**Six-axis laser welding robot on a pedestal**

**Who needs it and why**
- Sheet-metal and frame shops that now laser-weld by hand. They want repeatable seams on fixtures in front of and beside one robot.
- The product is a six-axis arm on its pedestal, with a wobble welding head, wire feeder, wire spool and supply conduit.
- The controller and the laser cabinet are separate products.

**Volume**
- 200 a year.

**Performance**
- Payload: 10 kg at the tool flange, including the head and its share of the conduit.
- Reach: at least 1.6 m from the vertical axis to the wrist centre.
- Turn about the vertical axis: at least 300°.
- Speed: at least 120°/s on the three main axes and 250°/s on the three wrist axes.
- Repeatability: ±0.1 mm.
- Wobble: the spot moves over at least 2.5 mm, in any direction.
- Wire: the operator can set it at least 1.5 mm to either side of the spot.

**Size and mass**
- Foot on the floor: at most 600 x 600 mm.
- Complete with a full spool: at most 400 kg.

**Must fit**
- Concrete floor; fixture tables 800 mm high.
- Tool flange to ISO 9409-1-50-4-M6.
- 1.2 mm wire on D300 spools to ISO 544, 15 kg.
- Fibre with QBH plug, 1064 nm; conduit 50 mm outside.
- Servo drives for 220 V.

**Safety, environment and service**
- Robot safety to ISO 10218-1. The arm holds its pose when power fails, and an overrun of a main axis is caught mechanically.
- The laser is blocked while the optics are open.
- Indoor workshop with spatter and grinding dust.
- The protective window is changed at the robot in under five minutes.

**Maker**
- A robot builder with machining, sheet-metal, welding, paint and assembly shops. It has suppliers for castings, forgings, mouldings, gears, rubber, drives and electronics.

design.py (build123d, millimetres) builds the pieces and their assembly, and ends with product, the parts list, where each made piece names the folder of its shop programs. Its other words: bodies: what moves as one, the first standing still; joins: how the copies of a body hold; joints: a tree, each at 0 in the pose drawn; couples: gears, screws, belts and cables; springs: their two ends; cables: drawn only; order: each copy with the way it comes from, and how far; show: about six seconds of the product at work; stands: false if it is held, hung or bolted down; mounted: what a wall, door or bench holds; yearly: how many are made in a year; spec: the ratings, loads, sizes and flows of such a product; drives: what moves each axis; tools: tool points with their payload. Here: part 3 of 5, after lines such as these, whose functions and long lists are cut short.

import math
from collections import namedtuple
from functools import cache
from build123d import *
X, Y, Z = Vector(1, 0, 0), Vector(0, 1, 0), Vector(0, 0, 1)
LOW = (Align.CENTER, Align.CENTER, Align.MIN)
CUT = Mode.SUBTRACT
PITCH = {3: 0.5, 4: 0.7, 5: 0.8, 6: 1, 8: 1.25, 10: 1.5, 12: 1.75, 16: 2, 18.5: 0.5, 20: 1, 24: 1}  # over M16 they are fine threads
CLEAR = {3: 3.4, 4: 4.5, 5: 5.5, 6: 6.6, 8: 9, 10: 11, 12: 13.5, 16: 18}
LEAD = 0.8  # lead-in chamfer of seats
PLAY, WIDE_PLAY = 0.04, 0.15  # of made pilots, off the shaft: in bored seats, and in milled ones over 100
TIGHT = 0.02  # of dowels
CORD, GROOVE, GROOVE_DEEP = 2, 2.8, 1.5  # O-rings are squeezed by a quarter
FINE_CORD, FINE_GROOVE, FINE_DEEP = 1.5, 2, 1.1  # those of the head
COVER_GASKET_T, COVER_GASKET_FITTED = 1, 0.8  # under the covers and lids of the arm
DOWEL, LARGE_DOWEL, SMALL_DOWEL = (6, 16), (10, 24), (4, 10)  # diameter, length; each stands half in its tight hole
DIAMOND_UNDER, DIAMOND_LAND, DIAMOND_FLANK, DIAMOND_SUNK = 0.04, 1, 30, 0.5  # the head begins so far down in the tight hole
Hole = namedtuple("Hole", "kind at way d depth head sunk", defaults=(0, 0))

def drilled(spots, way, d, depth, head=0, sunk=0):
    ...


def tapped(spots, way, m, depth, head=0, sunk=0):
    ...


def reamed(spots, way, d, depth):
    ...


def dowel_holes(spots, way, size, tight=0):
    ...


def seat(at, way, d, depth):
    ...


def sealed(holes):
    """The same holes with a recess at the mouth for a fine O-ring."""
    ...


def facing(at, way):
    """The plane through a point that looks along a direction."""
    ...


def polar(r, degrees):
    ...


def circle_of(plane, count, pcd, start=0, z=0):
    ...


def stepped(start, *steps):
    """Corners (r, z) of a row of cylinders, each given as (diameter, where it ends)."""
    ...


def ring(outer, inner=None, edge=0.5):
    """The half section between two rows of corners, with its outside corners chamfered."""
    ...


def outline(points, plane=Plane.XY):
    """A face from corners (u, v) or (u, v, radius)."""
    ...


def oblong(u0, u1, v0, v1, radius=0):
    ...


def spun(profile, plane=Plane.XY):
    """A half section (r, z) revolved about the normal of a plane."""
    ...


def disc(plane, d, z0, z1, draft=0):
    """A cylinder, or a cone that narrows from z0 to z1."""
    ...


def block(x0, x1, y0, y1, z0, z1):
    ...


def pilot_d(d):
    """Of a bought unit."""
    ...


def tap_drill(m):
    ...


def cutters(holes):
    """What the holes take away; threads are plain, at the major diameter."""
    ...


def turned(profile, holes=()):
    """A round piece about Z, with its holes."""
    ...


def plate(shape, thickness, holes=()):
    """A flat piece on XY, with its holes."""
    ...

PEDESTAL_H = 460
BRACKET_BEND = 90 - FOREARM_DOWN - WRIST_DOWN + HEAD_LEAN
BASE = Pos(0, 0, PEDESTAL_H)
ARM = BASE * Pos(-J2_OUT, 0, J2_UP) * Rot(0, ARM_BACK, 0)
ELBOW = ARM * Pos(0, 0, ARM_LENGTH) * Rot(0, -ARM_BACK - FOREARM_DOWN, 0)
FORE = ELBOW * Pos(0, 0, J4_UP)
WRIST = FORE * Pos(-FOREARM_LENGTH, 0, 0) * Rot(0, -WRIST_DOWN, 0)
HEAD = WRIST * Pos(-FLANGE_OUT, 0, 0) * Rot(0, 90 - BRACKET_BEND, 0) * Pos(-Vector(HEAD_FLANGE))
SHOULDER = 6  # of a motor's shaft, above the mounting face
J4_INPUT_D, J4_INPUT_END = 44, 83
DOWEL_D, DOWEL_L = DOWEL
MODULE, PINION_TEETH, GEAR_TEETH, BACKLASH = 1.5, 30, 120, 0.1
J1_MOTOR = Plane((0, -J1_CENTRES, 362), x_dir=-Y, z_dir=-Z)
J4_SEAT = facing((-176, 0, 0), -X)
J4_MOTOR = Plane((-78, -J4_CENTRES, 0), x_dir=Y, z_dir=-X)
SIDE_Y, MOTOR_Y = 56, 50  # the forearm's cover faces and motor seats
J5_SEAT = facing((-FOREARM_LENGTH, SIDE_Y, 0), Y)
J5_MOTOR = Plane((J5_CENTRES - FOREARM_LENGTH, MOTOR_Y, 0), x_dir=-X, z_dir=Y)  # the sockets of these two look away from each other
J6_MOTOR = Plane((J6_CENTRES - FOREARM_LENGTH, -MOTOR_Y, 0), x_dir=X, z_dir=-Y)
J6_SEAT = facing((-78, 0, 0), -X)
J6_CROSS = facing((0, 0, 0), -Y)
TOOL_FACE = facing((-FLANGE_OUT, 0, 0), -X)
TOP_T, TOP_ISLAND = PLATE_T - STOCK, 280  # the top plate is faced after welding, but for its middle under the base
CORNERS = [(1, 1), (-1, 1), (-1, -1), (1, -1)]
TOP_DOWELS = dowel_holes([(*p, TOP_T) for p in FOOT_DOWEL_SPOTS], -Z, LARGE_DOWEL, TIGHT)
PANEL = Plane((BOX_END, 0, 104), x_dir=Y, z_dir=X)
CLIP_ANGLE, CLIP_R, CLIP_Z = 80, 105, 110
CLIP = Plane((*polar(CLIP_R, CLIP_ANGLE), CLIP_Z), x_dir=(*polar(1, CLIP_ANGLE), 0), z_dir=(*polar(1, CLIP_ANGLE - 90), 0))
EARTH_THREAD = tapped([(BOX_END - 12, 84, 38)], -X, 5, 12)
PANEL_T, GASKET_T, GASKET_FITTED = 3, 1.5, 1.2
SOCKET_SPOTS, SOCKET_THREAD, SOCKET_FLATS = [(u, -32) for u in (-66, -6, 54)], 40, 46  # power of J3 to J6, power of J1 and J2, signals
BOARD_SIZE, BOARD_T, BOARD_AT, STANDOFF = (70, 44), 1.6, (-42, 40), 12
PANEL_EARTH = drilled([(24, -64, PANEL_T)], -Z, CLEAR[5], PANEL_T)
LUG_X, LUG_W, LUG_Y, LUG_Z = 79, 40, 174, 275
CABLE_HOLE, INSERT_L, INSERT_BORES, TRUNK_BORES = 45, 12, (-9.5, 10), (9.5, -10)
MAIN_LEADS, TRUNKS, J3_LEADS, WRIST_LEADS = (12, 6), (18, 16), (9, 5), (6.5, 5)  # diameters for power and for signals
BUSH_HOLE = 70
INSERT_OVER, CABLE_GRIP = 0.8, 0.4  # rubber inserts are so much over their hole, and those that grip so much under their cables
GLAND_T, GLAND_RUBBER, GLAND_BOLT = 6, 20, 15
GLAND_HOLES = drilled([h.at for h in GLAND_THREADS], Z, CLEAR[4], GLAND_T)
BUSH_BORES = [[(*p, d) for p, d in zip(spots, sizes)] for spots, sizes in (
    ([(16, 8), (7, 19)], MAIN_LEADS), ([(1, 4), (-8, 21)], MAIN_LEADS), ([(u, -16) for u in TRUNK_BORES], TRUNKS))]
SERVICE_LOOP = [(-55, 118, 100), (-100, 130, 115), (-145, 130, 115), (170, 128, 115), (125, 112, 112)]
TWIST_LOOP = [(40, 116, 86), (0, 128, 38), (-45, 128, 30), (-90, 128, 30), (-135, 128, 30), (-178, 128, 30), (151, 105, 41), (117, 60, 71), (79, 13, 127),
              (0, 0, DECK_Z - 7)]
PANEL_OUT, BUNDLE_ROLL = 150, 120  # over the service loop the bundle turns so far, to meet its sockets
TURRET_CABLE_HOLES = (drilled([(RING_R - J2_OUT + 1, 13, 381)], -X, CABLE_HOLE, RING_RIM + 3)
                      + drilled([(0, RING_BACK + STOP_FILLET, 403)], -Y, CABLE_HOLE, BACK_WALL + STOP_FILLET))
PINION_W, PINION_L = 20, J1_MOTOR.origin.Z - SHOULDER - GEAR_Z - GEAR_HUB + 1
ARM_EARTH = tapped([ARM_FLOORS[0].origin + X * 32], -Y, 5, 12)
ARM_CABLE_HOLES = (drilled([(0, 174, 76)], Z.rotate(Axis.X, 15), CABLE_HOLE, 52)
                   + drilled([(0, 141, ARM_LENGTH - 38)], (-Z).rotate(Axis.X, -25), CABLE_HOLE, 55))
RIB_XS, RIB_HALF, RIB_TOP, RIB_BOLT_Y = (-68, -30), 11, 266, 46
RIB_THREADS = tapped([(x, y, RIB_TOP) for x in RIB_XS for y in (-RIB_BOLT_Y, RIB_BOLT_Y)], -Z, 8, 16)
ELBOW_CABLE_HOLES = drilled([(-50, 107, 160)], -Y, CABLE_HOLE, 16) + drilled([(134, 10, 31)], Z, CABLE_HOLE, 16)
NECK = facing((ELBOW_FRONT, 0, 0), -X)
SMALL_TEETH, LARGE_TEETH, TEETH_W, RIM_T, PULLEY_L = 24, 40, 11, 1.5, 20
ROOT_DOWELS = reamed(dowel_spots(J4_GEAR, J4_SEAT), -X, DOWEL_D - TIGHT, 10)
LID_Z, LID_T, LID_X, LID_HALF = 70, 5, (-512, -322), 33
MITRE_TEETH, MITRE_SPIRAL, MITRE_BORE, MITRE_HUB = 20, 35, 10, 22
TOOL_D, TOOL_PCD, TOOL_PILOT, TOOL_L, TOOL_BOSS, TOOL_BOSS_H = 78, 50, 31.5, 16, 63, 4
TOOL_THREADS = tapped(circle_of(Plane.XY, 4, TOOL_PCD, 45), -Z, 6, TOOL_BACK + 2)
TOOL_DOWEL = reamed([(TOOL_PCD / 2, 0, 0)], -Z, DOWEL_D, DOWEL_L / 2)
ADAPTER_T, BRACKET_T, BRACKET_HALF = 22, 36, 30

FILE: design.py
ADAPTER_PROFILE = ring(stepped(-5, (TOOL_PILOT - PLAY, 0), (TOOL_D, ADAPTER_T)), stepped(-5, (20, ADAPTER_T)), LEAD)
ADAPTER_HOLES = drilled([h.at for h in TOOL_THREADS], Z, CLEAR[6], ADAPTER_T)
ADAPTER_DOWEL = reamed([TOOL_DOWEL[0].at], Z, DOWEL_D - TIGHT, 10)
ADAPTER_PINS = dowel_holes([(0, v, ADAPTER_T) for v in (-22, 22)], -Z, DOWEL, TIGHT)  # they locate the bracket
ADAPTER_FLUTE = drilled([(*polar(TOOL_D / 2, 245), ADAPTER_T)], -Z, 12, ADAPTER_T)
HEAD_TOOL = Plane(HEAD.inverse() * WRIST * TOOL_FACE.location)
BLOCK_X, BLOCK_HALF, BLOCK_Z, BLOCK_STEP = (-92, 85), 52.5, (272, 345), (-6, -25)
# The beam falls from the collimator onto the first scanner, which sends it along -x and swings it up and down. The second, upright,
# sends it back to the head's axis and swings it sideways. The fold mirror turns it down, so the two strokes are square to each other
# at the work: a third of a degree gives 3 mm, and an offset in each scanner's driver centres the spot in the nozzle.
BEAM_Z, FIBRE_AT, BEAM_TURN = 310, (25, 25), 30
SECOND_MIRROR = (-FIBRE_AT[1] / math.tan(math.radians(BEAM_TURN)), FIBRE_AT[1])
BLOCK_SHAPE = [(BLOCK_X[0], -BLOCK_HALF, 1), (BLOCK_STEP[0], -BLOCK_HALF, 1), (*BLOCK_STEP, 10), (BLOCK_X[1], BLOCK_STEP[1], 1), (BLOCK_X[1], BLOCK_HALF, 1),
               (BLOCK_X[0], BLOCK_HALF, 1)]
CHAMBER, CHAMBER_FLOOR = oblong(-58, 40, -19, 40, 10), 300
CUBE, NEST_PLAY, NEST_RELIEF = 25, 0.05, 8  # the fold mirror's mount, and its nest in the chamber's floor
NEST = Plane.XY.offset(BEAM_Z - CUBE / 2).rotated((0, 0, -BEAM_TURN))
NEST_SHAPE = oblong(*[side * (CUBE + NEST_PLAY) / 2 for side in (-1, 1, -1, 1)])
NEST_CORNERS = drilled([NEST.from_local_coords((a * (CUBE / 2 - 2), b * (CUBE / 2 - 2), CHAMBER_FLOOR - NEST.origin.Z)) for a, b in CORNERS],
                       -Z, NEST_RELIEF, 3)
SHROUD_X, SHROUD_HALF, SHROUD_WALL, SHROUD_TOP = (-88, 72), 55, 2.5, 558
# The shroud's tube strays by 0.5. So each end is screwed through two walls that meet at a corner, and has play at the other two:
# the foot at the front and the far side, the cap at the rear and the far side. Each wall takes its share of the conduit's pull in its own plane.
SHROUD_PLAY, SHROUD_SIDE = 1, SHROUD_HALF - SHROUD_WALL
UPSTANDS = [oblong(SHROUD_X[0] + SHROUD_WALL, -73, -48, SHROUD_SIDE, 2), oblong(58, SHROUD_X[1] - SHROUD_WALL - SHROUD_PLAY, -20, SHROUD_SIDE, 2)]
UPSTAND_H = 22
BRACKET_THREADS = tapped([(BLOCK_X[1], y, z) for y in (-15, 15) for z in (288, 316)], -X, 6, 14)
BRACKET_WEB = 29
BLOCK_DOWELS = dowel_holes([(BLOCK_X[1], 0, z) for z in (283, 337)], -X, DOWEL, TIGHT)
BRACKET_DOWELS = (dowel_holes([h.at for h in BLOCK_DOWELS], X, DOWEL)
                  + dowel_holes([HEAD_TOOL.from_local_coords(h.at) for h in ADAPTER_PINS], HEAD_TOOL.z_dir, DOWEL))
BRACKET_HOLES = (drilled([h.at for h in BRACKET_THREADS], X, CLEAR[6], BRACKET_WEB)
                 + drilled(circle_of(HEAD_TOOL, 4, TOOL_PCD, 45, ADAPTER_T + BRACKET_T - 8), -HEAD_TOOL.z_dir, CLEAR[6], BRACKET_T - 8, 11, 8))
GALVO_D, GALVO_BODY, GALVO_CAP, GALVO_CAP_T, GALVO_REACH = 22, 15, 45, 27, 50
GALVO_MIRROR = (21, 2, 15)  # its face lies on the shaft's axis and looks along the unit's -y
GALVOS = [Plane((FIBRE_AT[0], FIBRE_AT[1] - GALVO_REACH, BEAM_Z), x_dir=X + Z, z_dir=Y),
          Plane((*SECOND_MIRROR, BEAM_Z + GALVO_REACH), x_dir=(*polar(1, -90 - BEAM_TURN / 2), 0), z_dir=-Z)]
GALVO_SPOTS = [polar(17, a) for a in (135, 315)]
GALVO_SEAT = sealed(reamed([GALVOS[0].origin], Y, GALVO_D, GALVO_BODY + 1))
GALVO_THREADS = [h for plane in GALVOS for h in tapped([plane.from_local_coords(p) for p in GALVO_SPOTS], plane.z_dir, 3, 7)]
# O-rings shut the mirror chamber at lid, scanners, collimator, camera, nose block and drawers, and two pins keep the lid's alignment.
# The lid's shelf closes the shroud's floor beside the block
CHAMBER_LID_T, LID_SEAL_OUT = BEAM_Z + GALVO_REACH - BLOCK_Z[1], 3
LID_SEAL = [(x + math.copysign(LID_SEAL_OUT, x), y + math.copysign(LID_SEAL_OUT, y), r + LID_SEAL_OUT) for x, y, r in CHAMBER]
CHAMBER_LID = [(-72, -27, 4), (56, -27), (56, 6, 4), (50, 18, 10), (50, 50, 4), (-72, 50, 4)]
SHELF_END, SHELF_Y = SHROUD_X[1] - SHROUD_WALL - SHROUD_PLAY, SHROUD_PLAY - SHROUD_SIDE
LID_SHELF = [CHAMBER_LID[0], (-10, -27, 6), (-10, SHELF_Y, 2), (SHELF_END, SHELF_Y, 2), (SHELF_END, -23, 2), (56, -23, 6), *CHAMBER_LID[2:]]
SHELF_GROMMETS, SHELF_HOLE = [(25, -40, 4), (42, -39, 4), (59, -39, 6)], 9  # x, y, bore: the leads of scanner and valve, and the gas hose
SHELF_HOLES = drilled([(x, y, SHROUD_WALL) for x, y, _ in SHELF_GROMMETS], -Z, SHELF_HOLE, SHROUD_WALL)
# A switch in the lid's ear looks down at a pad on the block, 0.5 below its face. The ear is raised, so that other metal under the lid stays out of its reach
LID_EAR = [(-50, -24), (-50, -27), (-44, -27, 4), (-44, -46, 3), (-30, -46, 3), (-30, -27, 4), (-24, -27), (-24, -24)]
LID_EAR_Z, SWITCH_PAD, SWITCH_PAD_H = 5, oblong(-43, -31, -44, -32, 2), 3
LID_SWITCH = tapped([(-37, -38, CHAMBER_LID_T)], -Z, 5, 12)
LID_PINS = dowel_holes([(x, y, BLOCK_Z[1]) for x, y in ((-67, 20), (49, -6))], -Z, SMALL_DOWEL, TIGHT)
CHAMBER_THREADS = tapped([(x, y, BLOCK_Z[1]) for x in (-65, 45) for y in (-19, 45)], -Z, 4, 11)
NOSE_HALF, NOSE_Z = 26, 202
NOSE_THREADS = tapped([(x, y, BLOCK_Z[0]) for x in (-13, 20) for y in (-21, 21)], Z, 4, 12)
NOSE_PINS = dowel_holes([(3, y, BLOCK_Z[0]) for y in (-20, 20)], Z, SMALL_DOWEL, TIGHT)
VALVE_THREADS = tapped([(64, y, BLOCK_Z[0]) for y in (-12, 12)], Z, 4, 8)
SHROUD_THREADS = (tapped([(SHROUD_X[0] + SHROUD_WALL, y, BLOCK_Z[1] + 7) for y in (-43, 43)], X, 4, 8)
                  + tapped([((shape[0][0] + shape[1][0]) / 2, SHROUD_SIDE, BLOCK_Z[1] + 15) for shape in UPSTANDS], -Y, 4, 8))
BEAM_EXIT = drilled([(0, 0, BLOCK_Z[0])], Z, 18, CHAMBER_FLOOR - BLOCK_Z[0])
DISPLAY, DISPLAY_T, DISPLAY_Z = (62, 46), 3, 306
DISPLAY_POCKET = drilled([(BLOCK_X[0], 0, DISPLAY_Z + 4)], X, 22, 17)
BLOCK_CABLE_HOLES = (drilled([(-79.5, 0, BLOCK_Z[1] + UPSTAND_H)], -Z, 6, UPSTAND_H + 28)
                     + drilled([(54, 26, BLOCK_Z[1])], -Z, 7, BLOCK_Z[1] - BLOCK_Z[0]))  # for the display and the drawers' switches
BLOCK_SLIT = (-39, 5, 301, 4)  # x, width, lower end, depth
BLOCK_HOLES = (BRACKET_THREADS + BLOCK_DOWELS + GALVO_SEAT + GALVO_THREADS[:2] + NEST_CORNERS + CHAMBER_THREADS + NOSE_THREADS + NOSE_PINS + VALVE_THREADS
               + SHROUD_THREADS + BEAM_EXIT + DISPLAY_POCKET + BLOCK_CABLE_HOLES + LID_PINS)


def make_adapter():
    return turned(ADAPTER_PROFILE, ADAPTER_HOLES + ADAPTER_DOWEL + ADAPTER_PINS + ADAPTER_FLUTE)


def bracket_side():
    """An upright for the head, and an arm that lies against the adapter."""
    def on_arm(along, depth):
        p = HEAD_TOOL.origin + HEAD_TOOL.z_dir * (ADAPTER_T + depth) + Vector(polar(along, -BRACKET_BEND)[0], 0, polar(along, -BRACKET_BEND)[1])
        return p.X, p.Z

    front, knee = BLOCK_X[1], on_arm(-70, 0)
    crook = on_arm((front + BRACKET_WEB - on_arm(0, BRACKET_T)[0]) / math.cos(math.radians(BRACKET_BEND)), BRACKET_T)
    return [(front, 277), (front + BRACKET_WEB, 277, 3), (*crook, 10), on_arm(30, BRACKET_T), on_arm(30, 0), (*knee, 10), (front, knee[1])]


def make_head_bracket():
    with BuildPart() as bracket:
        extrude(outline(bracket_side(), Plane.XZ.offset(-BRACKET_HALF)), 2 * BRACKET_HALF)
        add(cutters(BRACKET_HOLES + BRACKET_DOWELS), mode=CUT)
    return bracket.part


def make_optics_block():
    x, width, low, depth = BLOCK_SLIT
    with BuildPart() as optics:
        extrude(outline(BLOCK_SHAPE, Plane.XY.offset(BLOCK_Z[0])), BLOCK_Z[1] - BLOCK_Z[0])
        for shape in UPSTANDS:
            extrude(outline(shape, Plane.XY.offset(BLOCK_Z[1])), UPSTAND_H)
        chamfer(edges().group_by(Axis.Z)[-1], LEAD)
        extrude(outline(SWITCH_PAD, Plane.XY.offset(BLOCK_Z[1])), SWITCH_PAD_H)
        extrude(outline(CHAMBER, Plane.XY.offset(CHAMBER_FLOOR)), BLOCK_Z[1] - CHAMBER_FLOOR, mode=CUT)
        extrude(outline(NEST_SHAPE, NEST), CUBE, mode=CUT)
        with BuildSketch(Plane.XZ.offset(BLOCK_HALF)):
            with Locations((x, BLOCK_Z[1])):
                SlotOverall(2 * (BLOCK_Z[1] - low), width, rotation=90)
        extrude(amount=-depth, mode=CUT)
        add(cutters(BLOCK_HOLES), mode=CUT)
    return optics.part


def make_galvo():
    with BuildPart() as galvo:
        revolve(outline(ring(stepped(-GALVO_CAP_T, (GALVO_CAP, 0), (pilot_d(GALVO_D), GALVO_BODY), (12, 36), (4, GALVO_REACH - 7))), Plane.XZ), Axis.Z)
        with Locations((0, GALVO_MIRROR[1] / 2, GALVO_REACH)):
            Box(*GALVO_MIRROR)
        add(cutters(drilled([(*p, -5) for p in GALVO_SPOTS], Z, CLEAR[3], 5, 6.5, GALVO_CAP_T - 5)), mode=CUT)
    return galvo.part


def make_fold_mirror():
    """A cube with the mirror on its diagonal: the beam comes in along +x and leaves below, and the camera looks through from above."""
    half, centre = CUBE / 2, Plane.XY.offset(CUBE / 2)
    with BuildPart() as cube:
        Box(CUBE, CUBE, CUBE, align=LOW)
        add([disc(centre, 18, -half, half), disc(facing(centre.origin, -X), 17, 0, half)], mode=CUT)
        extrude(outline(oblong(-14, 14, -10, 10), facing(centre.origin, (X + Z).normalized())), 2)
    return cube.part


CHAMBER_LID_HOLES = (drilled([(h.at.X, h.at.Y, CHAMBER_LID_T) for h in CHAMBER_THREADS], -Z, CLEAR[4], CHAMBER_LID_T)
                     + [h._replace(at=h.at - Z * BLOCK_Z[1]) for h in GALVO_THREADS[2:]])
CHAMBER_LID_SEAT = sealed(reamed([(*SECOND_MIRROR, CHAMBER_LID_T)], -Z, GALVO_D, CHAMBER_LID_T + 1))
CHAMBER_LID_THREADS = sealed(tapped([(*FIBRE_AT, CHAMBER_LID_T)], -Z, 24, CHAMBER_LID_T + 2) + tapped([(0, 0, CHAMBER_LID_T)], -Z, 20, CHAMBER_LID_T + 2))
CHAMBER_LID_DOWELS = dowel_holes([(h.at.X, h.at.Y, 0) for h in LID_PINS], Z, SMALL_DOWEL)
COLLIMATOR_L, CAMERA_L = 165, 110


def make_chamber_lid():
    with BuildPart() as lid:
        extrude(outline(CHAMBER_LID), CHAMBER_LID_T)
        extrude(outline(LID_SHELF), SHROUD_WALL)
        extrude(outline(LID_EAR, Plane.XY.offset(LID_EAR_Z)), CHAMBER_LID_T - LID_EAR_Z)
        with BuildSketch():
            offset(outline(LID_SEAL), FINE_GROOVE / 2)
            offset(outline(LID_SEAL), -FINE_GROOVE / 2, mode=CUT)
        extrude(amount=FINE_DEEP, mode=CUT)
        add(cutters(CHAMBER_LID_HOLES + CHAMBER_LID_SEAT + CHAMBER_LID_THREADS + CHAMBER_LID_DOWELS + SHELF_HOLES + LID_SWITCH), mode=CUT)
    return lid.part


def make_lid_seal():
    path = outline(LID_SEAL).outer_wire()
    with BuildPart() as cord:
        with BuildSketch(Plane(path @ 0, z_dir=path % 0)):
            Circle(FINE_CORD / 2)
        sweep(path=path)
    return cord.part


def make_collimator():
    return turned(ring(stepped(-7, (24, 0), (38, 95), (32, 140), (20, COLLIMATOR_L)), stepped(-7, (18, 40), (0, COLLIMATOR_L))))


def make_camera():
    return turned(ring(stepped(-7, (20, 0), (29, 5), (24, 60), (29, CAMERA_L))))


CAP_T, CAP_SPIGOT, CAP_BOX, CAP_TOP, SLEEVE_SPIGOT = 4, 13, oblong(-15, 65, -5, SHROUD_HALF - 1, 2), 603, 46
CAP_RECESS, CAP_SCREWS_DOWN = oblong(-79, -6, -46, 38, 10), 8
CAP_THREADS = (tapped([(SHROUD_X[1] - SHROUD_WALL, y, SHROUD_TOP - CAP_SCREWS_DOWN) for y in (-40, 40)], -X, 4, 9)
               + tapped([(x, SHROUD_SIDE, SHROUD_TOP - CAP_SCREWS_DOWN) for x in (-72, -10, 52)], -Y, 4, 9))
SHROUD_HOLES = [Hole("drill", h.at - h.way * SHROUD_WALL, h.way, CLEAR[4], SHROUD_WALL) for h in SHROUD_THREADS + CAP_THREADS]
SHROUD_SLIT = (8, 24)  # width, height
CAP_SEAT = seat((*FIBRE_AT, CAP_TOP), -Z, SLEEVE_SPIGOT, CAP_TOP - SHROUD_TOP + CAP_SPIGOT)
SLEEVE_GROOVE, SLEEVE_GROOVE_Z = 42, -12  # the set screws stand in it
CAP_SET = (tapped([(CAP_BOX[2][0], FIBRE_AT[1], CAP_TOP + SLEEVE_GROOVE_Z)], -X, 6, 19)
           + tapped([(FIBRE_AT[0], CAP_BOX[2][1], CAP_TOP + SLEEVE_GROOVE_Z)], -Y, 6, 8))
SLEEVE_TOP, CONDUIT_END = 795, 757


def make_shroud():
    with BuildPart() as shroud:
        extrude(outline(oblong(*SHROUD_X, -SHROUD_HALF, SHROUD_HALF, 3), Plane.XY.offset(BLOCK_Z[1])), SHROUD_TOP - BLOCK_Z[1])
        extrude(outline(shroud_inside(0, 0.5), Plane.XY.offset(BLOCK_Z[1])), SHROUD_TOP - BLOCK_Z[1], mode=CUT)
        with BuildSketch(Plane.YZ.offset(SHROUD_X[0])):
            with Locations((0, BLOCK_Z[1])):
                SlotOverall(2 * SHROUD_SLIT[1], SHROUD_SLIT[0], rotation=90)
        extrude(amount=SHROUD_WALL, mode=CUT)
        add(cutters(SHROUD_HOLES), mode=CUT)
    return shroud.part


def shroud_inside(play, radius):
    inset = SHROUD_WALL + play
    return oblong(SHROUD_X[0] + inset, SHROUD_X[1] - SHROUD_WALL, inset - SHROUD_HALF, SHROUD_SIDE, radius)


def make_shroud_cap():
    top = Plane.XY.offset(SHROUD_TOP)
    with BuildPart() as cap:
        extrude(outline(oblong(*SHROUD_X, -SHROUD_HALF, SHROUD_HALF, 3), top), CAP_T)
        extrude(outline(CAP_BOX, top), CAP_TOP - SHROUD_TOP)
        extrude(outline(shroud_inside(SHROUD_PLAY, 3), top), -CAP_SPIGOT)
        chamfer(edges().group_by(Axis.Z)[0], LEAD)
        extrude(outline(CAP_RECESS, top), -CAP_SPIGOT, mode=CUT)
        add(cutters([CAP_SEAT] + CAP_THREADS + CAP_SET), mode=CUT)
    return cap.part


def make_conduit_sleeve():
    """The teeth of its socket lock in the conduit's corrugations: they take its pull and let it turn."""
    length, spigot, socket, deep = SLEEVE_TOP - CAP_TOP, SLEEVE_SPIGOT / 2 - 0.1, CONDUIT_D / 2 + 0.2, SLEEVE_TOP - CONDUIT_END
    groove = [(r, SLEEVE_GROOVE_Z + z) for r, z in ((spigot, -3.2), (SLEEVE_GROOVE / 2, -3.2), (SLEEVE_GROOVE / 2, 3.2), (spigot, 3.2))]
    ribs = [p for z in range(0, 150, 6) for p in ((25.5, z), (28, z + 2), (28, z + 4))]
    ribs += [p for z in range(150, 168, 6) for p in ((27, z), (28, z + 2), (28, z + 4))]
    teeth = [p for z in range(length - 6, length - deep + 6, -10) for p in ((socket, z), (socket - 2.5, z - 4), (socket, z - 4))]
    return turned([(spigot, -22), *groove, (spigot, 0), *ribs, (28, length), (socket, length), *teeth, (socket, length - deep), (20, length - deep), (20, 2),
                   (18, 0), (18, -22)])


def make_screen(size, thickness):
    return plate(oblong(-size[0] / 2, size[0] / 2, -size[1] / 2, size[1] / 2), thickness)


DRAWER_ZS, SLOT, SLOT_END, SLOT_LEAD = (252, 230), (35, 10), 16, 1
OPTIC_D, OPTIC_PLAY, APERTURE = 18, 0.05, 15
# A threaded ring holds each optic on its metal seat. The drawers' O-rings lie in grooves 2.8 outside the beam's bore, whose edges are broken.
HEAD_RING, RING_GROOVE, DRAWER_GROOVE_DEEP = (20, FINE_CORD), 20.6, 1  # bore and cord; the groove's bore, over which the ring is stretched
LOCK_M, LOCK_BORE, LOCK_H, LOCK_SUNK, BORE_BREAK = 18.5, 16, 2, 2.4, 0.5
DRAWER_FACE_T, DRAWER_HALF, TONGUE_HALF, TONGUE_END = 4, SLOT[1] / 2 - 0.15, 15, SLOT_END - 2
LOCK_THREAD = tapped([(0, 0, DRAWER_HALF)], -Z, LOCK_M, LOCK_SUNK + 1.5 * PITCH[LOCK_M])
# A dowel locates each drawer and keeps the other one out of its slot. face, screws, pin: (y, z) from the slot's middle.
DrawerSize = namedtuple("DrawerSize", "z optic face screws pin")
LENS_DRAWER = DrawerSize(DRAWER_ZS[0], 3.8, oblong(-25, 25, -12, 7, 2), [(-21, -2), (21, -2)], (10, -8.5))
WINDOW_DRAWER = DrawerSize(DRAWER_ZS[1], 2, oblong(-19, 19, -13.5, 9.5, 2), [(0, -9.5)], (-10, -8.5))
DRAWERS = (LENS_DRAWER, WINDOW_DRAWER)
TUBE_SEAT = seat((0, 0, NOSE_Z), Z, 32, 14)
NOSE_HOLES = (drilled([(h.at.X, h.at.Y, NOSE_Z) for h in NOSE_THREADS], Z, CLEAR[4], BLOCK_Z[0] - NOSE_Z)
              + drilled([(0, 0, NOSE_Z)], Z, APERTURE, BLOCK_Z[0] - NOSE_Z))
NOSE_DOWELS = dowel_holes([h.at for h in NOSE_PINS], -Z, SMALL_DOWEL)
DRAWER_THREADS = tapped([(-NOSE_HALF, y, size.z + z) for size in DRAWERS for y, z in size.screws], X, 3, 6)
DRAWER_PINS = dowel_holes([(-NOSE_HALF, size.pin[0], size.z + size.pin[1]) for size in DRAWERS], X, SMALL_DOWEL, TIGHT)
SWITCH_L, SWITCH_HEAD = NOSE_HALF - TONGUE_END - 0.5, 12  # 0.5 from the aluminium tongue; a factor 1 switch assures 0.81
SWITCH_THREADS = tapped([(NOSE_HALF, 8, z) for z in DRAWER_ZS], -X, 5, NOSE_HALF - SLOT_END + 2)
NOSE_SET = tapped([(NOSE_HALF, 0, NOSE_Z + 7)], -X, 5, 12)
GAS_PORT = tapped([(NOSE_HALF, 0, NOSE_Z + 18.5)], -X, 5, 18)
GUIDE_X, GUIDE_T = 8, 8
GUIDE_THREADS = tapped([(GUIDE_X + GUIDE_T / 2, -NOSE_HALF, z) for z in (218, 241, 265)], Y, 4, 9.5)
GUIDE_PINS = dowel_holes([(GUIDE_X + GUIDE_T / 2, -NOSE_HALF, z) for z in (208, 258)], Y, SMALL_DOWEL, TIGHT)  # they locate the guide's arm
BLANK_THREAD = tapped([(-5, -NOSE_HALF, 242)], Y, 6, 7.5)  # a button screw shuts it while no air knife is fitted
SPARE_THREADS = (tapped([(-6, -NOSE_HALF, z) for z in (212, 226, 264)], Y, 4, 5)
                 + tapped([(-NOSE_HALF, y, 209) for y in (-12, 12)], X, 3, 5))  # for an air knife and other fittings


def ring_groove(z0, z1):
    return outline(oblong(RING_GROOVE / 2, RING_GROOVE / 2 + FINE_GROOVE, z0, z1), Plane.XZ)


def make_nose_block():
    with BuildPart() as nose:
        extrude(outline(oblong(-NOSE_HALF, NOSE_HALF, -NOSE_HALF, NOSE_HALF, 1), Plane.XY.offset(NOSE_Z)), BLOCK_Z[0] - NOSE_Z)
        with BuildSketch(Plane.YZ.offset(-NOSE_HALF)):
            with Locations([(0, z) for z in DRAWER_ZS]):
                SlotOverall(*SLOT)
        extrude(amount=NOSE_HALF + SLOT_END, mode=CUT)
        chamfer([edge for wire in faces().sort_by(Axis.X)[0].inner_wires() for edge in wire.edges()], SLOT_LEAD)
        add(cutters([TUBE_SEAT] + NOSE_HOLES + NOSE_DOWELS + DRAWER_THREADS + DRAWER_PINS + SWITCH_THREADS + NOSE_SET + GAS_PORT + GUIDE_THREADS
                    + GUIDE_PINS + SPARE_THREADS + BLANK_THREAD), mode=CUT)
        chamfer(edges().filter_by(GeomType.CIRCLE).filter_by(lambda e: abs(2 * e.radius - APERTURE) < 0.01).sort_by(Axis.Z)[1:-1], BORE_BREAK)
        revolve(ring_groove(BLOCK_Z[0] - FINE_DEEP, BLOCK_Z[0]), Axis.Z, mode=CUT)
    return nose.part


def optic_seat(size):
    return Hole("bore", Vector(0, 0, DRAWER_HALF), -Z, OPTIC_D + OPTIC_PLAY, size.optic + LOCK_SUNK)

def drawer_holes(size):
    """The beam's hole, and those in the face plate."""
    front = -NOSE_HALF - DRAWER_FACE_T
    return (drilled([(0, 0, DRAWER_HALF)], -Z, APERTURE, 2 * DRAWER_HALF) + drilled([(front, *p) for p in size.screws], X, CLEAR[3], DRAWER_FACE_T)
            + dowel_holes([(front, *size.pin)], X, SMALL_DOWEL))


def make_drawer(size):
    with BuildPart() as drawer:
        extrude(outline(size.face, Plane.YZ.offset(-NOSE_HALF)), -DRAWER_FACE_T)
        extrude(outline(oblong(-TONGUE_HALF, TONGUE_HALF, -DRAWER_HALF, DRAWER_HALF, 2), Plane.YZ.offset(-NOSE_HALF)), NOSE_HALF + TONGUE_END)
        add(cutters([optic_seat(size), *drawer_holes(size), *LOCK_THREAD]), mode=CUT)
        for side in (1, -1):
            revolve(ring_groove(side * DRAWER_HALF, side * (DRAWER_HALF - DRAWER_GROOVE_DEEP)), Axis.Z, mode=CUT)
    return drawer.part


def make_lock_ring():
    with BuildPart() as lock:
        add(turned(ring(stepped(-LOCK_H, (LOCK_M, 0)), stepped(-LOCK_H, (LOCK_BORE, 0)), 0)))
        Box(LOCK_M + 1, 1, 1.2, mode=CUT)  # slots for the spanner
    return lock.part


def make_drawer_switch():
    return turned(ring(stepped(-SWITCH_L, (5, 0), (8, SWITCH_HEAD))))


def make_optic(thickness):
    return turned(ring(stepped(0, (OPTIC_D, thickness)), edge=0.2))


NOZZLE_L, NOZZLE_M, NOZZLE_THREAD = 30, 12, 13
BARREL_TOP, BARREL_BORE, BARREL_STEP = NOSE_Z + TUBE_SEAT.depth - 0.5, 15, 100
BARREL_PROFILE = ring(stepped(NOZZLE_L, (19, 50), (26, 140), (34, NOSE_Z), (TUBE_SEAT.d - PLAY, BARREL_TOP)),
                      stepped(NOZZLE_L, (tap_drill(NOZZLE_M), BARREL_STEP - 0.85)) + stepped(BARREL_STEP, (BARREL_BORE, BARREL_TOP)))
BARREL_THREAD = tapped([(0, 0, NOZZLE_L)], Z, NOZZLE_M, 17)
M12_RELIEF = (9.5, 3.15)  # diameter, width
NOZZLE_TIP, NOZZLE_BORE, NOZZLE_THROAT = 4.5, 6.5, 8  # they clear a wobble of 3
NOZZLE_PROFILE = [(3, 0), (9, 18), (9, NOZZLE_L), (NOZZLE_M / 2, NOZZLE_L), (NOZZLE_M / 2, NOZZLE_L + NOZZLE_THREAD - 1.2),
                  (NOZZLE_M / 2 - 1.2, NOZZLE_L + NOZZLE_THREAD),
                  (NOZZLE_BORE / 2, NOZZLE_L + NOZZLE_THREAD), (NOZZLE_BORE / 2, NOZZLE_THROAT), (NOZZLE_TIP / 2, NOZZLE_THROAT - 0.36), (NOZZLE_TIP / 2, 0)]


def make_nozzle_tube():
    return turned(BARREL_PROFILE, BARREL_THREAD)


def make_nozzle():
    with BuildPart() as nozzle:
        revolve(outline(NOZZLE_PROFILE, Plane.XZ), Axis.Z)
        revolve(outline(oblong(M12_RELIEF[0] / 2, NOZZLE_M, NOZZLE_L, NOZZLE_L + M12_RELIEF[1]), Plane.XZ), Axis.Z, mode=CUT)
    return nozzle.part


# The wire guide's arm lies in the head's YZ plane; the guide aims at the spot.
WIRE_ANGLE, HOLDER_D, HOLDER_L, HOLDER_OFFSET, HOLDER_AT = 37, 28, 17, 6, 100
# The holder is clamped on the end of an adjuster, which screws through the arm: it moves the wire 2 mm to either side of the spot, and a nut locks it.
ADJUSTER_M, ADJUSTER_L, ADJUSTER_HEAD, ADJUSTER_TRAVEL = 12, 22, (16, 6), 2
HOLDER_X = GUIDE_X - ADJUSTER_TRAVEL
WIRE = Plane((0, -6, 2), x_dir=X, z_dir=(0, *polar(1, 90 + WIRE_ANGLE)))
HOLDER = Plane(WIRE.from_local_coords((HOLDER_X, HOLDER_OFFSET, HOLDER_AT)), x_dir=WIRE.z_dir, z_dir=-X)
GUIDE_ARM = Plane.YZ.offset(GUIDE_X)
GUIDE_SHAPE = [(-NOSE_HALF, 270), (-48, 270, 3), (-48, 204, 5), (-70, 200, 4), (-76, 72, 6), (-46, 72, 6), (-NOSE_HALF, 112, 10)]
GUIDE_WINDOW = oblong(-58, -39, 118, 146, 4)
GUIDE_SLOTS, GUIDE_SLOT = [(-65, 159), (-32, 159)], (66, 4)
HOLDER_PIVOT = drilled([(0, HOLDER_OFFSET * HOLDER.y_dir.dot(WIRE.y_dir), HOLDER_L)], -Z, CLEAR[5], HOLDER_L)
HOLDER_BORE = reamed([(HOLDER_D / 2, -HOLDER_PIVOT[0].at.Y, HOLDER_X)], -X, 8, HOLDER_D)
HOLDER_SET = tapped([(0, -HOLDER_PIVOT[0].at.Y, HOLDER_L)], -Z, 4, 9)
GUIDE_PIVOT = tapped([(*tuple(GUIDE_ARM.to_local_coords(HOLDER.from_local_coords(HOLDER_PIVOT[0].at)))[:2], GUIDE_T)], -Z, ADJUSTER_M, GUIDE_T + 4)
GUIDE_HOLES = drilled([(-48, h.at.Z, GUIDE_T / 2) for h in GUIDE_THREADS], X, CLEAR[4], 48 - NOSE_HALF)
GUIDE_DOWELS = dowel_holes([GUIDE_ARM.to_local_coords(h.at) for h in GUIDE_PINS], -X, SMALL_DOWEL)
GUIDE_SPARES = tapped([(y, z, 0) for y in (-32, -42) for z in (212.5, 227)], Z, 3, GUIDE_T + 2)  # for clips
ADJUSTER = facing(HOLDER.from_local_coords((0, HOLDER_PIVOT[0].at.Y)), X)
ADJUSTER_PROFILE = ring(stepped(0, (ADJUSTER_M, ADJUSTER_L), (ADJUSTER_HEAD[0], ADJUSTER_L + ADJUSTER_HEAD[1])), edge=1)
ADJUSTER_THREAD = tapped([(0, 0, 0)], Z, 5, 10)
HOLDER_PROFILE = ring(stepped(0, (HOLDER_D, HOLDER_L)), edge=1)
WIRE_GUIDE_D, WIRE_GUIDE_L = 7.95, 175
TIP_NUT, WIRE_GUIDE_NUTS = (12, 64, 9), [(14, 116, 10), (17, 158, 11)]  # across flats, start, height


def make_guide_arm():
    with BuildPart() as arm:
        extrude(outline(GUIDE_SHAPE), GUIDE_T)
        with BuildSketch():
            add(outline(GUIDE_WINDOW))
            with Locations(GUIDE_SLOTS):
                SlotOverall(*GUIDE_SLOT, rotation=90)
        extrude(amount=GUIDE_T, mode=CUT)
        add(cutters(GUIDE_HOLES + GUIDE_DOWELS + GUIDE_PIVOT + GUIDE_SPARES), mode=CUT)
    return arm.part


def make_guide_holder():
    return turned(HOLDER_PROFILE, HOLDER_PIVOT + HOLDER_BORE + HOLDER_SET)


def make_guide_adjuster():
    with BuildPart() as adjuster:
        add(turned(ADJUSTER_PROFILE, ADJUSTER_THREAD))
        revolve(outline(oblong(M12_RELIEF[0] / 2, ADJUSTER_M, ADJUSTER_L - M12_RELIEF[1], ADJUSTER_L), Plane.XZ), Axis.Z, mode=CUT)
    return adjuster.part


def make_wire_guide():
    with BuildPart() as guide:
        add(turned(ring(stepped(8, (3.5, 64), (WIRE_GUIDE_D, 116), (11, 158), (14, WIRE_GUIDE_L)), stepped(8, (1.4, WIRE_GUIDE_L)), 0.4)))
        for flats, z, height in WIRE_GUIDE_NUTS:
            with BuildSketch(Plane.XY.offset(z)):
                RegularPolygon(flats / 2, 6, major_radius=False)
                Circle(WIRE_GUIDE_D / 2, mode=CUT)
            extrude(amount=height)
    return guide.part


def make_tip_nut():
    """It holds the tip in the wire guide's tube."""
    flats, z, height = TIP_NUT
    with BuildPart() as nut:
        with BuildSketch(Plane.XY.offset(z)):
            RegularPolygon(flats / 2, 6, major_radius=False)
        extrude(amount=height)
        add(disc(Plane.XY, flats, z, z - 8, 15))
        add(spun(ring(stepped(z - 8, (3.6, z), (8, z + height)), edge=0)), mode=CUT)
    return nut.part


def make_gas_valve():
    with BuildPart() as valve:
        extrude(outline([(56, 0), (56, -4), (72, -4), (72, -50), (122, -50), (126, -44), (122, -12), (77, -12), (77, 0)], Plane.XZ.offset(-18)), 36)
        add(block(58, 73, -18, -16.5, -28, 0))
        add(block(119, 130, -18, 18, -30, -28), mode=CUT)
        add(cutters(drilled([(h.at.X, h.at.Y, 0) for h in VALVE_THREADS], -Z, CLEAR[4], 4) + drilled([(64, -18, -18)], Y, CLEAR[3], 1.5)), mode=CUT)
    return valve.part


# ---------------------------------------------------------------- wire feeder, conduit carrier and spool

CONDUIT_D, LINER_D = 50, 8
PLATFORM_T, STRAP_HALF, POST_T, POST_R, POST_H, POST_TAB, POST_BOLT = 8, 35, 6, 10, 246, 46, (28, 22)
PLATFORM_TOP = RIB_TOP + PLATFORM_T
POSTS = [Plane((-128, 0, PLATFORM_TOP), x_dir=X, z_dir=Z), Plane((184, 0, PLATFORM_TOP), x_dir=-X, z_dir=Z)]
FEEDER_AT, FEEDER_SIZE, FEEDER_WIRE = (102, -78, PLATFORM_TOP), (156, 76, 156), (-8, 98)
REAR_GUIDE_X, REAR_GUIDE_L, PLATFORM_END = 495, 82, 458
PLATFORM_SHAPE = [(-128, -STRAP_HALF, 3), (-82, -STRAP_HALF, 4), (-82, -60, 4), (24, -60, 4), (24, -118, 4), (192, -118, 4), (192, -STRAP_HALF, 6),
                  (PLATFORM_END, -STRAP_HALF, 3),
                  (PLATFORM_END, STRAP_HALF, 3), (-16, STRAP_HALF, 6), (-16, 60, 4), (-82, 60, 4), (-82, STRAP_HALF, 4), (-128, STRAP_HALF, 3)]
POST_SPOTS = [(POST_BOLT[0], side * POST_BOLT[1]) for side in (1, -1)]
POST_HOLES = [h for z, way in ((0, Z), (POST_H, -Z)) for h in drilled([(*p, z) for p in POST_SPOTS], way, CLEAR[6], POST_T)]
POST_THREADS = tapped([plane.from_local_coords(p) - Z * RIB_TOP for plane in POSTS for p in POST_SPOTS], -Z, 6, PLATFORM_T + 2)
FEEDER_THREADS = tapped([(u, -20, 0) for u in (-45, 45)], Z, 6, 12)
REAR_GUIDE_SPOTS = [(REAR_GUIDE_X - 56, v) for _, v in POST_SPOTS]
PLATFORM_HOLES = (drilled([(h.at.X, h.at.Y, 0) for h in RIB_THREADS], Z, CLEAR[8], PLATFORM_T)
                  + drilled([h.at + Vector(FEEDER_AT[:2]) for h in FEEDER_THREADS] + REAR_GUIDE_SPOTS, Z, CLEAR[6], PLATFORM_T))


def make_platform():
    return plate(PLATFORM_SHAPE, PLATFORM_T, PLATFORM_HOLES + POST_THREADS)


def make_post():
    outer = POST_R + POST_T
    side = [(POST_TAB, 0), (POST_TAB, POST_T), (POST_T, POST_T, POST_R), (POST_T, POST_H - POST_T, POST_R), (POST_TAB, POST_H - POST_T), (POST_TAB, POST_H),
            (0, POST_H, outer), (0, 0, outer)]
    with BuildPart() as post:
        extrude(outline(side, Plane.XZ.offset(-STRAP_HALF)), 2 * STRAP_HALF)
        add(cutters(POST_HOLES), mode=CUT)
    return post.part


# Ring clamps: the conduit runs through them along z, and the foot lies at -y. It slides and turns in the two on the posts.
# The rear guide holds it fast: its bore squeezes it and a rib stands in a corrugation, so that the weight and drag behind it never reach the head.
CLAMP_W, CLAMP_FOOT, CLAMP_R, CLAMP_EAR, CLAMP_BOLT, COLLAR_R, COLLAR_H, EAR_H = 30, 53, 48, 64, 56, 35, 4, 13
CLAMP_BORE, CLAMP_FLARE = CONDUIT_D + 2, 3
GRIP_BORE, GRIP_RIB_D, GRIP_RIB_W = CONDUIT_D - 1, CONDUIT_D - 5, 2
CLAMP_THREADS = tapped([(u, 0, 0) for u in (-CLAMP_BOLT, CLAMP_BOLT)], -Y, 6, EAR_H + 2)
CLAMP_FOOT_THREADS = tapped([(v, -CLAMP_FOOT, 0) for _, v in POST_SPOTS], Y, 6, 16)
CLAMP_CAP_HOLES = drilled([h.at + Y * EAR_H for h in CLAMP_THREADS], -Y, CLEAR[6], EAR_H)
CLAMPS = [Plane(plane.from_local_coords((POST_BOLT[0], 0, POST_H + CLAMP_FOOT)), x_dir=Y, z_dir=X) for plane in POSTS]
CLAMPS.append(Plane((REAR_GUIDE_X, 0, PLATFORM_TOP + CLAMP_W / 2), x_dir=-Y, z_dir=Z))
REAR_GUIDE_THREADS = tapped([(-y, x - REAR_GUIDE_X, -CLAMP_W / 2) for x, y in REAR_GUIDE_SPOTS], Z, 6, 12)
REAR_GUIDE_HOLES = drilled([(STRAP_HALF, v, 7) for v in (-73, -58, -43)], -X, 7, 2 * STRAP_HALF)


def clamp_half(side, holes, foot=CLAMP_FOOT, grips=False):
    """Half a ring with its ears: the cap (side 1), or the foot (side -1)."""
    with BuildPart() as half:
        with BuildSketch():
            add(outline(oblong(-CLAMP_EAR, CLAMP_EAR, -EAR_H, EAR_H, 2)))
            Circle(CLAMP_R)
            add(outline(oblong(-STRAP_HALF, STRAP_HALF, -foot, 0, 2)))
            fillet([v for v in vertices() if abs(math.hypot(v.X, v.Y) - CLAMP_R) < 0.01], 6.5)
        extrude(amount=CLAMP_W / 2, both=True)
        Cylinder(COLLAR_R, CLAMP_W + 2 * COLLAR_H)
        Cylinder((GRIP_BORE if grips else CLAMP_BORE) / 2, CLAMP_W + 2 * COLLAR_H, mode=CUT)
        chamfer(edges(Select.LAST).filter_by(GeomType.CIRCLE), CLAMP_FLARE)
        if grips:
            revolve(outline(oblong(GRIP_RIB_D / 2, COLLAR_R, -GRIP_RIB_W / 2, GRIP_RIB_W / 2), Plane.XZ), Axis.Z)
        split(bisect_by=Plane((0, 0, 0), z_dir=Y * side))
        add(cutters(holes), mode=CUT)
    return half.part


def make_clamp_foot():
    return clamp_half(-1, CLAMP_THREADS + CLAMP_FOOT_THREADS)


def make_rear_guide():
    return clamp_half(-1, CLAMP_THREADS + REAR_GUIDE_THREADS + REAR_GUIDE_HOLES, REAR_GUIDE_L, grips=True)


def make_rear_cap():
    return clamp_half(1, CLAMP_CAP_HOLES, grips=True)


def make_clamp_cap():
    return clamp_half(1, CLAMP_CAP_HOLES)


def make_wire_feeder():
    length, width, height = FEEDER_SIZE
    u, v = length / 2, width / 2
    with BuildPart() as feeder:
        extrude(outline(oblong(-u, u, -v, v, 6)), height)
        extrude(outline(oblong(-u, 28, 0, v + 34, 6), Plane.XY.offset(12)), height - 12)
        extrude(outline([(-u - 1, -1), (-u + 12, -1), (-u + 12, 48), (-u + 22, 58), (-u + 22, 72), (-u - 1, 72)], Plane.XZ.offset(4)), v, mode=CUT)
        extrude(outline([(u + 1, -1), (u + 1, 68), (u - 14, 60), (u - 14, 8), (u - 20, -1)], Plane.XZ.offset(4)), v, mode=CUT)
        for side in (1, -1):
            add(spun(ring(stepped(height - 1, (26, height + 36)), edge=2), Plane((side * (u - 14), -2, 0))))
            add(spun(ring(stepped(u - 1, (13, u + 18))), facing((0, *FEEDER_WIRE), X * side)))
        add(cutters(FEEDER_THREADS + drilled([(-u - 18, *FEEDER_WIRE)], X, 2, length + 36)), mode=CUT)
    return feeder.part


# The spool arm's x is the turret's x, and its y the turret's z.
SPOOL_ARM_T, SPOOL_ARM_R, SPOOL_ARM_Y, SPOOL_AT, SPOOL_D, SPOOL_W = 6, 8, 218, (272, 400), 300, 103
SPOOL_ARM = Plane((0, SPOOL_ARM_Y + SPOOL_ARM_T, 0), x_dir=X, z_dir=-Y)
OUTLET_EDGE, OUTLET_L, OUTLET_HOLE = ((448, 522), (392, 602)), 80, 54  # where the bend starts; the flange's length and its hole
SPOOL_ARM_SHAPE = [(-105, 252, 12), (150, 252, 20), (330, 360, 30), (402, 476, 8), OUTLET_EDGE[0], OUTLET_EDGE[1], (316, 608, 8), (308, 590), (340, 545, 20),
                   (215, 440, 30), (110, 342, 20), (-105, 342, 12)]
OUTLET_WAY = Vector(OUTLET_EDGE[1]).sub(Vector(OUTLET_EDGE[0])).normalized().cross(Z)
OUTLET_AT = (Vector(OUTLET_EDGE[0]) + Vector(OUTLET_EDGE[1])) / 2 + OUTLET_WAY * (SPOOL_ARM_R + SPOOL_ARM_T) - Z * OUTLET_HOLE
SPINDLE_THREADS = tapped(circle_of(Plane.XY, 3, 34, 30), Z, 8, 16)
SPINDLE = Plane((SPOOL_AT[0], SPOOL_ARM_Y + SPOOL_ARM_T, SPOOL_AT[1]), x_dir=X, z_dir=Y)
# For D300 spools to ISO 544: bore 50.5 to 53, width 100 to 103. A hand nut sets the spring, which presses the keyed retainer and its felt
# on the spool with 30 N, so that the wire draws off at about 14 N
SPOOL_BORE, SPINDLE_D, SPINDLE_RIM, BRAKE_T, BRAKE_TRAVEL = 50.5, 50, 5, 10, 5
RETAINER_Z = SPINDLE_RIM + SPOOL_W + BRAKE_T
SPINDLE_L = RETAINER_Z - BRAKE_TRAVEL
SPRING_WIRE, SPRING_D, SPRING_COILS, SPRING_FREE, SPRING_L = 1.6, 18, 4, 24, 16
SPRING_Z = RETAINER_Z + SPOOL_ARM_T
STUD_M, STUD_L = 10, 70
SPINDLE_PROFILE = ring(stepped(0, (70, SPINDLE_RIM), (SPINDLE_D, SPINDLE_L)), edge=1)
SPINDLE_END = tapped([(0, 0, SPINDLE_L)], -Z, STUD_M, 18)
SPINDLE_DOWEL = dowel_holes([(16, 0, SPINDLE_L)], -Z, LARGE_DOWEL, TIGHT)
SPOOL_ARM_HOLES = (drilled([(x, LUG_Z, 0) for x in (-LUG_X, LUG_X)], Z, CLEAR[10], SPOOL_ARM_T)
                   + drilled([SPOOL_ARM.to_local_coords(SPINDLE.from_local_coords(h.at)) for h in SPINDLE_THREADS], Z, CLEAR[8], SPOOL_ARM_T))
SPACER_PROFILE = ring(stepped(0, (28, SPOOL_ARM_Y - LUG_Y)), stepped(0, (CLEAR[10], SPOOL_ARM_Y - LUG_Y)))
RETAINER_D = 80
RETAINER_HOLES = drilled([(0, 0, 0), (SPINDLE_DOWEL[0].at.X, 0, 0)], Z, CLEAR[10], SPOOL_ARM_T)


def make_spool_arm():
    t, r = SPOOL_ARM_T, SPOOL_ARM_R
    start, end = (Vector(p) for p in OUTLET_EDGE)
    across = Plane(end, x_dir=OUTLET_WAY, z_dir=OUTLET_WAY.cross(Z))
    with BuildPart() as arm:
        extrude(outline(SPOOL_ARM_SHAPE), t)
        with BuildSketch(across):
            with Locations((0, -r)):
                Circle(r + t)
                Circle(r, mode=CUT)
                Rectangle(r + t, r + t, align=Align.MIN, mode=Mode.INTERSECT)
            add(outline(oblong(r, r + t, -OUTLET_L, -r)))
        extrude(amount=(end - start).length)
        add(cutters(SPOOL_ARM_HOLES + drilled([OUTLET_AT], -OUTLET_WAY, 13, t)), mode=CUT)
    return arm.part


def make_spacer():
    return turned(SPACER_PROFILE)


def make_spindle():
    return turned(SPINDLE_PROFILE, SPINDLE_THREADS + SPINDLE_END + SPINDLE_DOWEL)


def make_spool_retainer():
    with BuildPart() as retainer:
        Cylinder(RETAINER_D / 2, SPOOL_ARM_T, align=LOW)
        add(cutters(RETAINER_HOLES), mode=CUT)
    return retainer.part


def make_spool():
    """A D300 spool to ISO 544, wound with wire."""
    return turned(ring(stepped(0, (SPOOL_D, 6), (270, SPOOL_W - 6), (SPOOL_D, SPOOL_W)), stepped(0, (SPOOL_BORE, SPOOL_W)), 1))


def make_brake_spring():
    return turned(ring(stepped(0, (SPRING_D, SPRING_L)), stepped(0, (SPRING_D - 2 * SPRING_WIRE, SPRING_L)), 0))


def make_brake_stud():
    return turned(ring(stepped(-STUD_L, (STUD_M, 0))))


def make_brake_nut():
    return turned(ring(stepped(0, (20, 13), (40, 23)), stepped(0, (STUD_M, 23)), 0.3))


# ---------------------------------------------------------------- standard screws and pins

CAP_HEAD = {3: (5.5, 2.5), 4: (7, 3), 5: (8.5, 4), 6: (10, 5), 8: (13, 6), 10: (16, 8), 12: (18, 10), 16: (24, 14)}  # head, key
CAP, SET, BUTTON = "ISO4762", "ISO4026", "ISO7380"


@cache
def make_screw(m, length, standard=CAP):
    shank = [(0, -length), (0.39 * m, -length), (m / 2, 0.11 * m - length), (m / 2, 0)]
    d, key = CAP_HEAD[m]
    head, key = {CAP: ([(d / 2, 0), (d / 2, 0.9 * m), (d / 2 - 0.1 * m, m)], key), SET: ([], m / 2),
                 BUTTON: ([(0.95 * m, 0), (0.95 * m, 0.08 * m), (0.86 * m, 0.22 * m), (0.4 * m, 0.55 * m)], 0.625 * m)}[standard]
    top = (shank + head)[-1][1]
    with BuildPart() as screw:
        revolve(outline(shank + head + [(0, top)], Plane.XZ), Axis.Z)
        with BuildSketch(Plane.XY.offset(top)):
            RegularPolygon(key / 2, 6, major_radius=False)
        extrude(amount=-0.5 * (top or m), mode=CUT)
    return screw.part


def make_o_ring(bore, cord=CORD):
    with BuildPart() as o_ring:
        Torus((bore + cord) / 2, cord / 2)
    return o_ring.part


def make_cable_insert(*cables):
    with BuildPart() as insert:
        revolve(outline(ring(stepped(0, (CABLE_HOLE + INSERT_OVER, INSERT_L)), edge=1), Plane.XZ), Axis.Z)
        add([disc(Plane((u, 0, 0)), d, 0, INSERT_L) for u, d in zip(INSERT_BORES, cables)], mode=CUT)
    return insert.part


def make_gland_rubber():
    return turned(ring(stepped(0, (CABLE_HOLE + INSERT_OVER, GLAND_RUBBER)), edge=1),
                  [Hole("drill", Vector(u, 0, 0), Z, d - CABLE_GRIP, GLAND_RUBBER) for u, d in zip(TRUNK_BORES, TRUNKS)]
                  + [h._replace(depth=GLAND_RUBBER) for h in GLAND_HOLES])


def make_gland_plate(holes):
    return turned(ring(stepped(0, (CABLE_HOLE - 1, GLAND_T))), [seat((u, 0, 0), Z, d + 0.4, GLAND_T) for u, d in zip(TRUNK_BORES, TRUNKS)] + holes)


def make_liner_coupling():
    """It takes the liner's thrust as the feeder pulls the wire."""
    return turned(ring(stepped(-15, (12, 0), (20, 4), (14, 24)), [(4, -15), (1, -9), *stepped(4, (2, 4), (LINER_D, 24))[1:]]))


def make_grommet(hole, wall, bore):
    """It lies in a wall from z = 0 down."""
    return turned(ring(stepped(-wall - 2, (hole + 3, -wall), (hole, 0), (hole + 5, 2)), stepped(-wall - 2, (bore, 2))))


def make_tube_bush():
    """It closes the turret over the tube and its seal, and turns with the harness. Its bead is squeezed in the hole."""
    return turned(ring(stepped(-8, (BUSH_HOLE + INSERT_OVER, -6), (BUSH_HOLE + 3, -3), (BUSH_HOLE + INSERT_OVER, 0), (BUSH_HOLE + 3, 3)), edge=0.5),
                  [Hole("drill", Vector(x, y, 3), -Z, d, 11) for x, y, d in sum(BUSH_BORES, [])])


def make_gas_fitting():
    return turned(ring(stepped(-4, (5, 0), (10, 16)), stepped(-4, (2.5, 4), (6, 16))))


def make_brake_washer():
    return turned(ring(stepped(0, (RETAINER_D, BRAKE_T)), stepped(0, (SPINDLE_D + 1, BRAKE_T)), 0))


def make_dowel(size):
    return turned(ring(stepped(0, size), edge=size[0] / 10))


def make_diamond_pin(size):
    """Its shank stands on z = 0, and its head is relieved along x."""
    d, length = size
    shank, land = length / 2 - DIAMOND_SUNK, DIAMOND_LAND / 2
    edge, slope = math.sqrt(((d - DIAMOND_UNDER) / 2) ** 2 - land**2), math.tan(math.radians(DIAMOND_FLANK))
    relief = [(land + (edge - d / 2) * slope, d / 2), (land + edge * slope, 0), (land + (edge - d / 2) * slope, -d / 2), (d, -d / 2), (d, d / 2)]
    with BuildPart() as pin:
        revolve(outline(ring(stepped(0, (d, shank), (d - DIAMOND_UNDER, length)), edge=d / 10), Plane.XZ), Axis.Z)
        for side in (1, -1):
            extrude(outline([(side * x, y) for x, y in relief], Plane.XY.offset(shank)), length, dir=Z, mode=CUT)
    return pin.part


def make_washer(size):
    bore, outside, thickness = size
    return turned(ring(stepped(0, (outside, thickness)), stepped(0, (bore, thickness)), 0))


def make_standoff():
    return turned(ring(stepped(0, (4.2, STANDOFF)), stepped(0, (3, STANDOFF)), 0))


# ---------------------------------------------------------------- where things stand

def on(frame, plane, z=0):
    return frame * plane.offset(z).location


def mouth(frame, hole, above=0):
    """Where a screw or plug stands in a hole."""
    return on(frame, facing(hole.at, -hole.way), above)


def sunk_in(frame, hole, depth):
    return on(frame, facing(hole.at, hole.way), depth)


def pins(frame, holes, size):
    return [mouth(frame, h, -size[1] / 2) for h in holes]


def diamond_in(frame, hole, size, line):
    """Its reliefs lie on the line to the pilot or dowel."""
    return on(frame, Plane(hole.at, x_dir=line, z_dir=-hole.way), -size[1] / 2)


def second_pin(frame, pair, size):
    return diamond_in(frame, pair[1], size, pair[0].at - pair[1].at)


def harness_planes():
    """Sections of the bundle in the base, from the sockets to the foot of the J1 tube; at zero its twist loop lies without twist."""
    spots = [Vector(*polar(r, angle), z) for angle, r, z in [*SERVICE_LOOP, (CLIP_ANGLE, CLIP_R, CLIP_Z), *TWIST_LOOP]]
    planes = [facing(spots[-1], Z)]
    for before, at, after in list(zip([PANEL.from_local_coords(SOCKET_SPOTS[1]), *spots], spots, spots[1:]))[::-1]:
        way = CLIP.z_dir if at == CLIP.origin else ((at - before).normalized() + (after - at).normalized()).normalized()
        across, last = planes[0].x_dir, planes[0].z_dir
        planes.insert(0, Plane(at, x_dir=across - (last + way) * (across.dot(way) / (1 + last.dot(way))), z_dir=way))
    return [Plane(plane.location * Rot(0, 0, BUNDLE_ROLL * max(0, 1 - k / len(SERVICE_LOOP)))) for k, plane in enumerate(planes)]


GASKET_Z = (COVER_GASKET_FITTED - COVER_GASKET_T) / 2
LID_AT = FORE * Pos(0, 0, LID_Z + COVER_GASKET_FITTED)
TOP_PLATE = Pos(0, 0, PEDESTAL_H - TOP_T)
PANEL_AT = on(BASE, PANEL, GASKET_FITTED)
PANEL_INSIDE = PANEL_AT * Pos(0, 0, PANEL_T) * Rot(0, 180, 0)
BOARD_PLACE = PANEL_INSIDE * Pos(-BOARD_AT[0], BOARD_AT[1], STANDOFF)
J1_ROTOR = on(BASE, J1_MOTOR) * Rot(0, 0, 180 / PINION_TEETH)
STUB = J1_ROTOR * Pos(0, 0, SHOULDER + PINION_L)
J6_INPUT = on(WRIST, J6_SEAT) * Rot(0, 0, 180 / MITRE_TEETH)
J6_MITRE = J6_INPUT * Pos(0, 0, J6_SEAT.origin.X)
CROSS = on(WRIST, J6_CROSS)
MITRES = (CROSS, J6_MITRE)
NECK_AT = on(FORE, NECK)
J4_PULLEY = on(FORE, facing(J4_SEAT.origin, X), J4_INPUT_END - PULLEY_L)
PULLEYS = [on(FORE, J4_MOTOR, SHOULDER), on(FORE, J5_MOTOR, SHOULDER), on(FORE, J5_SEAT), on(FORE, J6_MOTOR, SHOULDER), CROSS * Pos(0, 0, SIDE_Y)]
PULLEY_BODIES = ["J4 rotor", "J5 rotor", "J5 input", "J6 rotor", "J6 shaft"]
PLATFORM = ELBOW * Pos(0, 0, RIB_TOP)
SPINDLE_AT = on(BASE, SPINDLE)
OUTLET, OUTLET_HEADING = SPOOL_ARM.from_local_coords(OUTLET_AT), Vector(OUTLET_WAY.X, 0, OUTLET_WAY.Y)
OPTICS = [HEAD * Pos(0, 0, size.z + DRAWER_HALF - optic_seat(size).depth) for size in DRAWERS]
CHAMBER_TOP = HEAD * Pos(0, 0, BLOCK_Z[1])
NUT_H = 4.7
TERMINALS = [mouth(BASE, EARTH_THREAD[0]) * Rot(0, 0, 150), PANEL_INSIDE * Pos(-PANEL_EARTH[0].at.X, PANEL_EARTH[0].at.Y, PANEL_T) * Rot(0, 0, -10),
             mouth(ARM, ARM_EARTH[0]) * Rot(0, 0, -110)]
# Each insert's hole, with how deep it sits.
LEAD_INSERT, J3_INSERT = (BASE, TURRET_CABLE_HOLES[0], 1), (ELBOW, ELBOW_CABLE_HOLES[1], 2)
TRUNK_INSERTS = [(BASE, TURRET_CABLE_HOLES[1], -9), (ARM, ARM_CABLE_HOLES[0], 6), (ARM, ARM_CABLE_HOLES[1], 8), (ELBOW, ELBOW_CABLE_HOLES[0], -6)]
GLANDS, GLAND_BODIES = [sunk_in(*insert) for insert in TRUNK_INSERTS], ["turret", "upper arm", "upper arm", "elbow"]
HARNESS = harness_planes()
COUPLING = on(BASE, facing(OUTLET, OUTLET_HEADING))

DOWELS = pins(FORE, ROOT_DOWELS[:1], DOWEL) + pins(on(WRIST, TOOL_FACE), TOOL_DOWEL + ADAPTER_PINS[:1], DOWEL) + pins(HEAD, BLOCK_DOWELS[:1], DOWEL)
LARGE_DOWELS = pins(TOP_PLATE, TOP_DOWELS, LARGE_DOWEL) + pins(SPINDLE_AT, SPINDLE_DOWEL, LARGE_DOWEL)
SMALL_DOWELS = pins(HEAD, NOSE_PINS[:1] + DRAWER_PINS + LID_PINS[:1] + GUIDE_PINS[:1], SMALL_DOWEL)
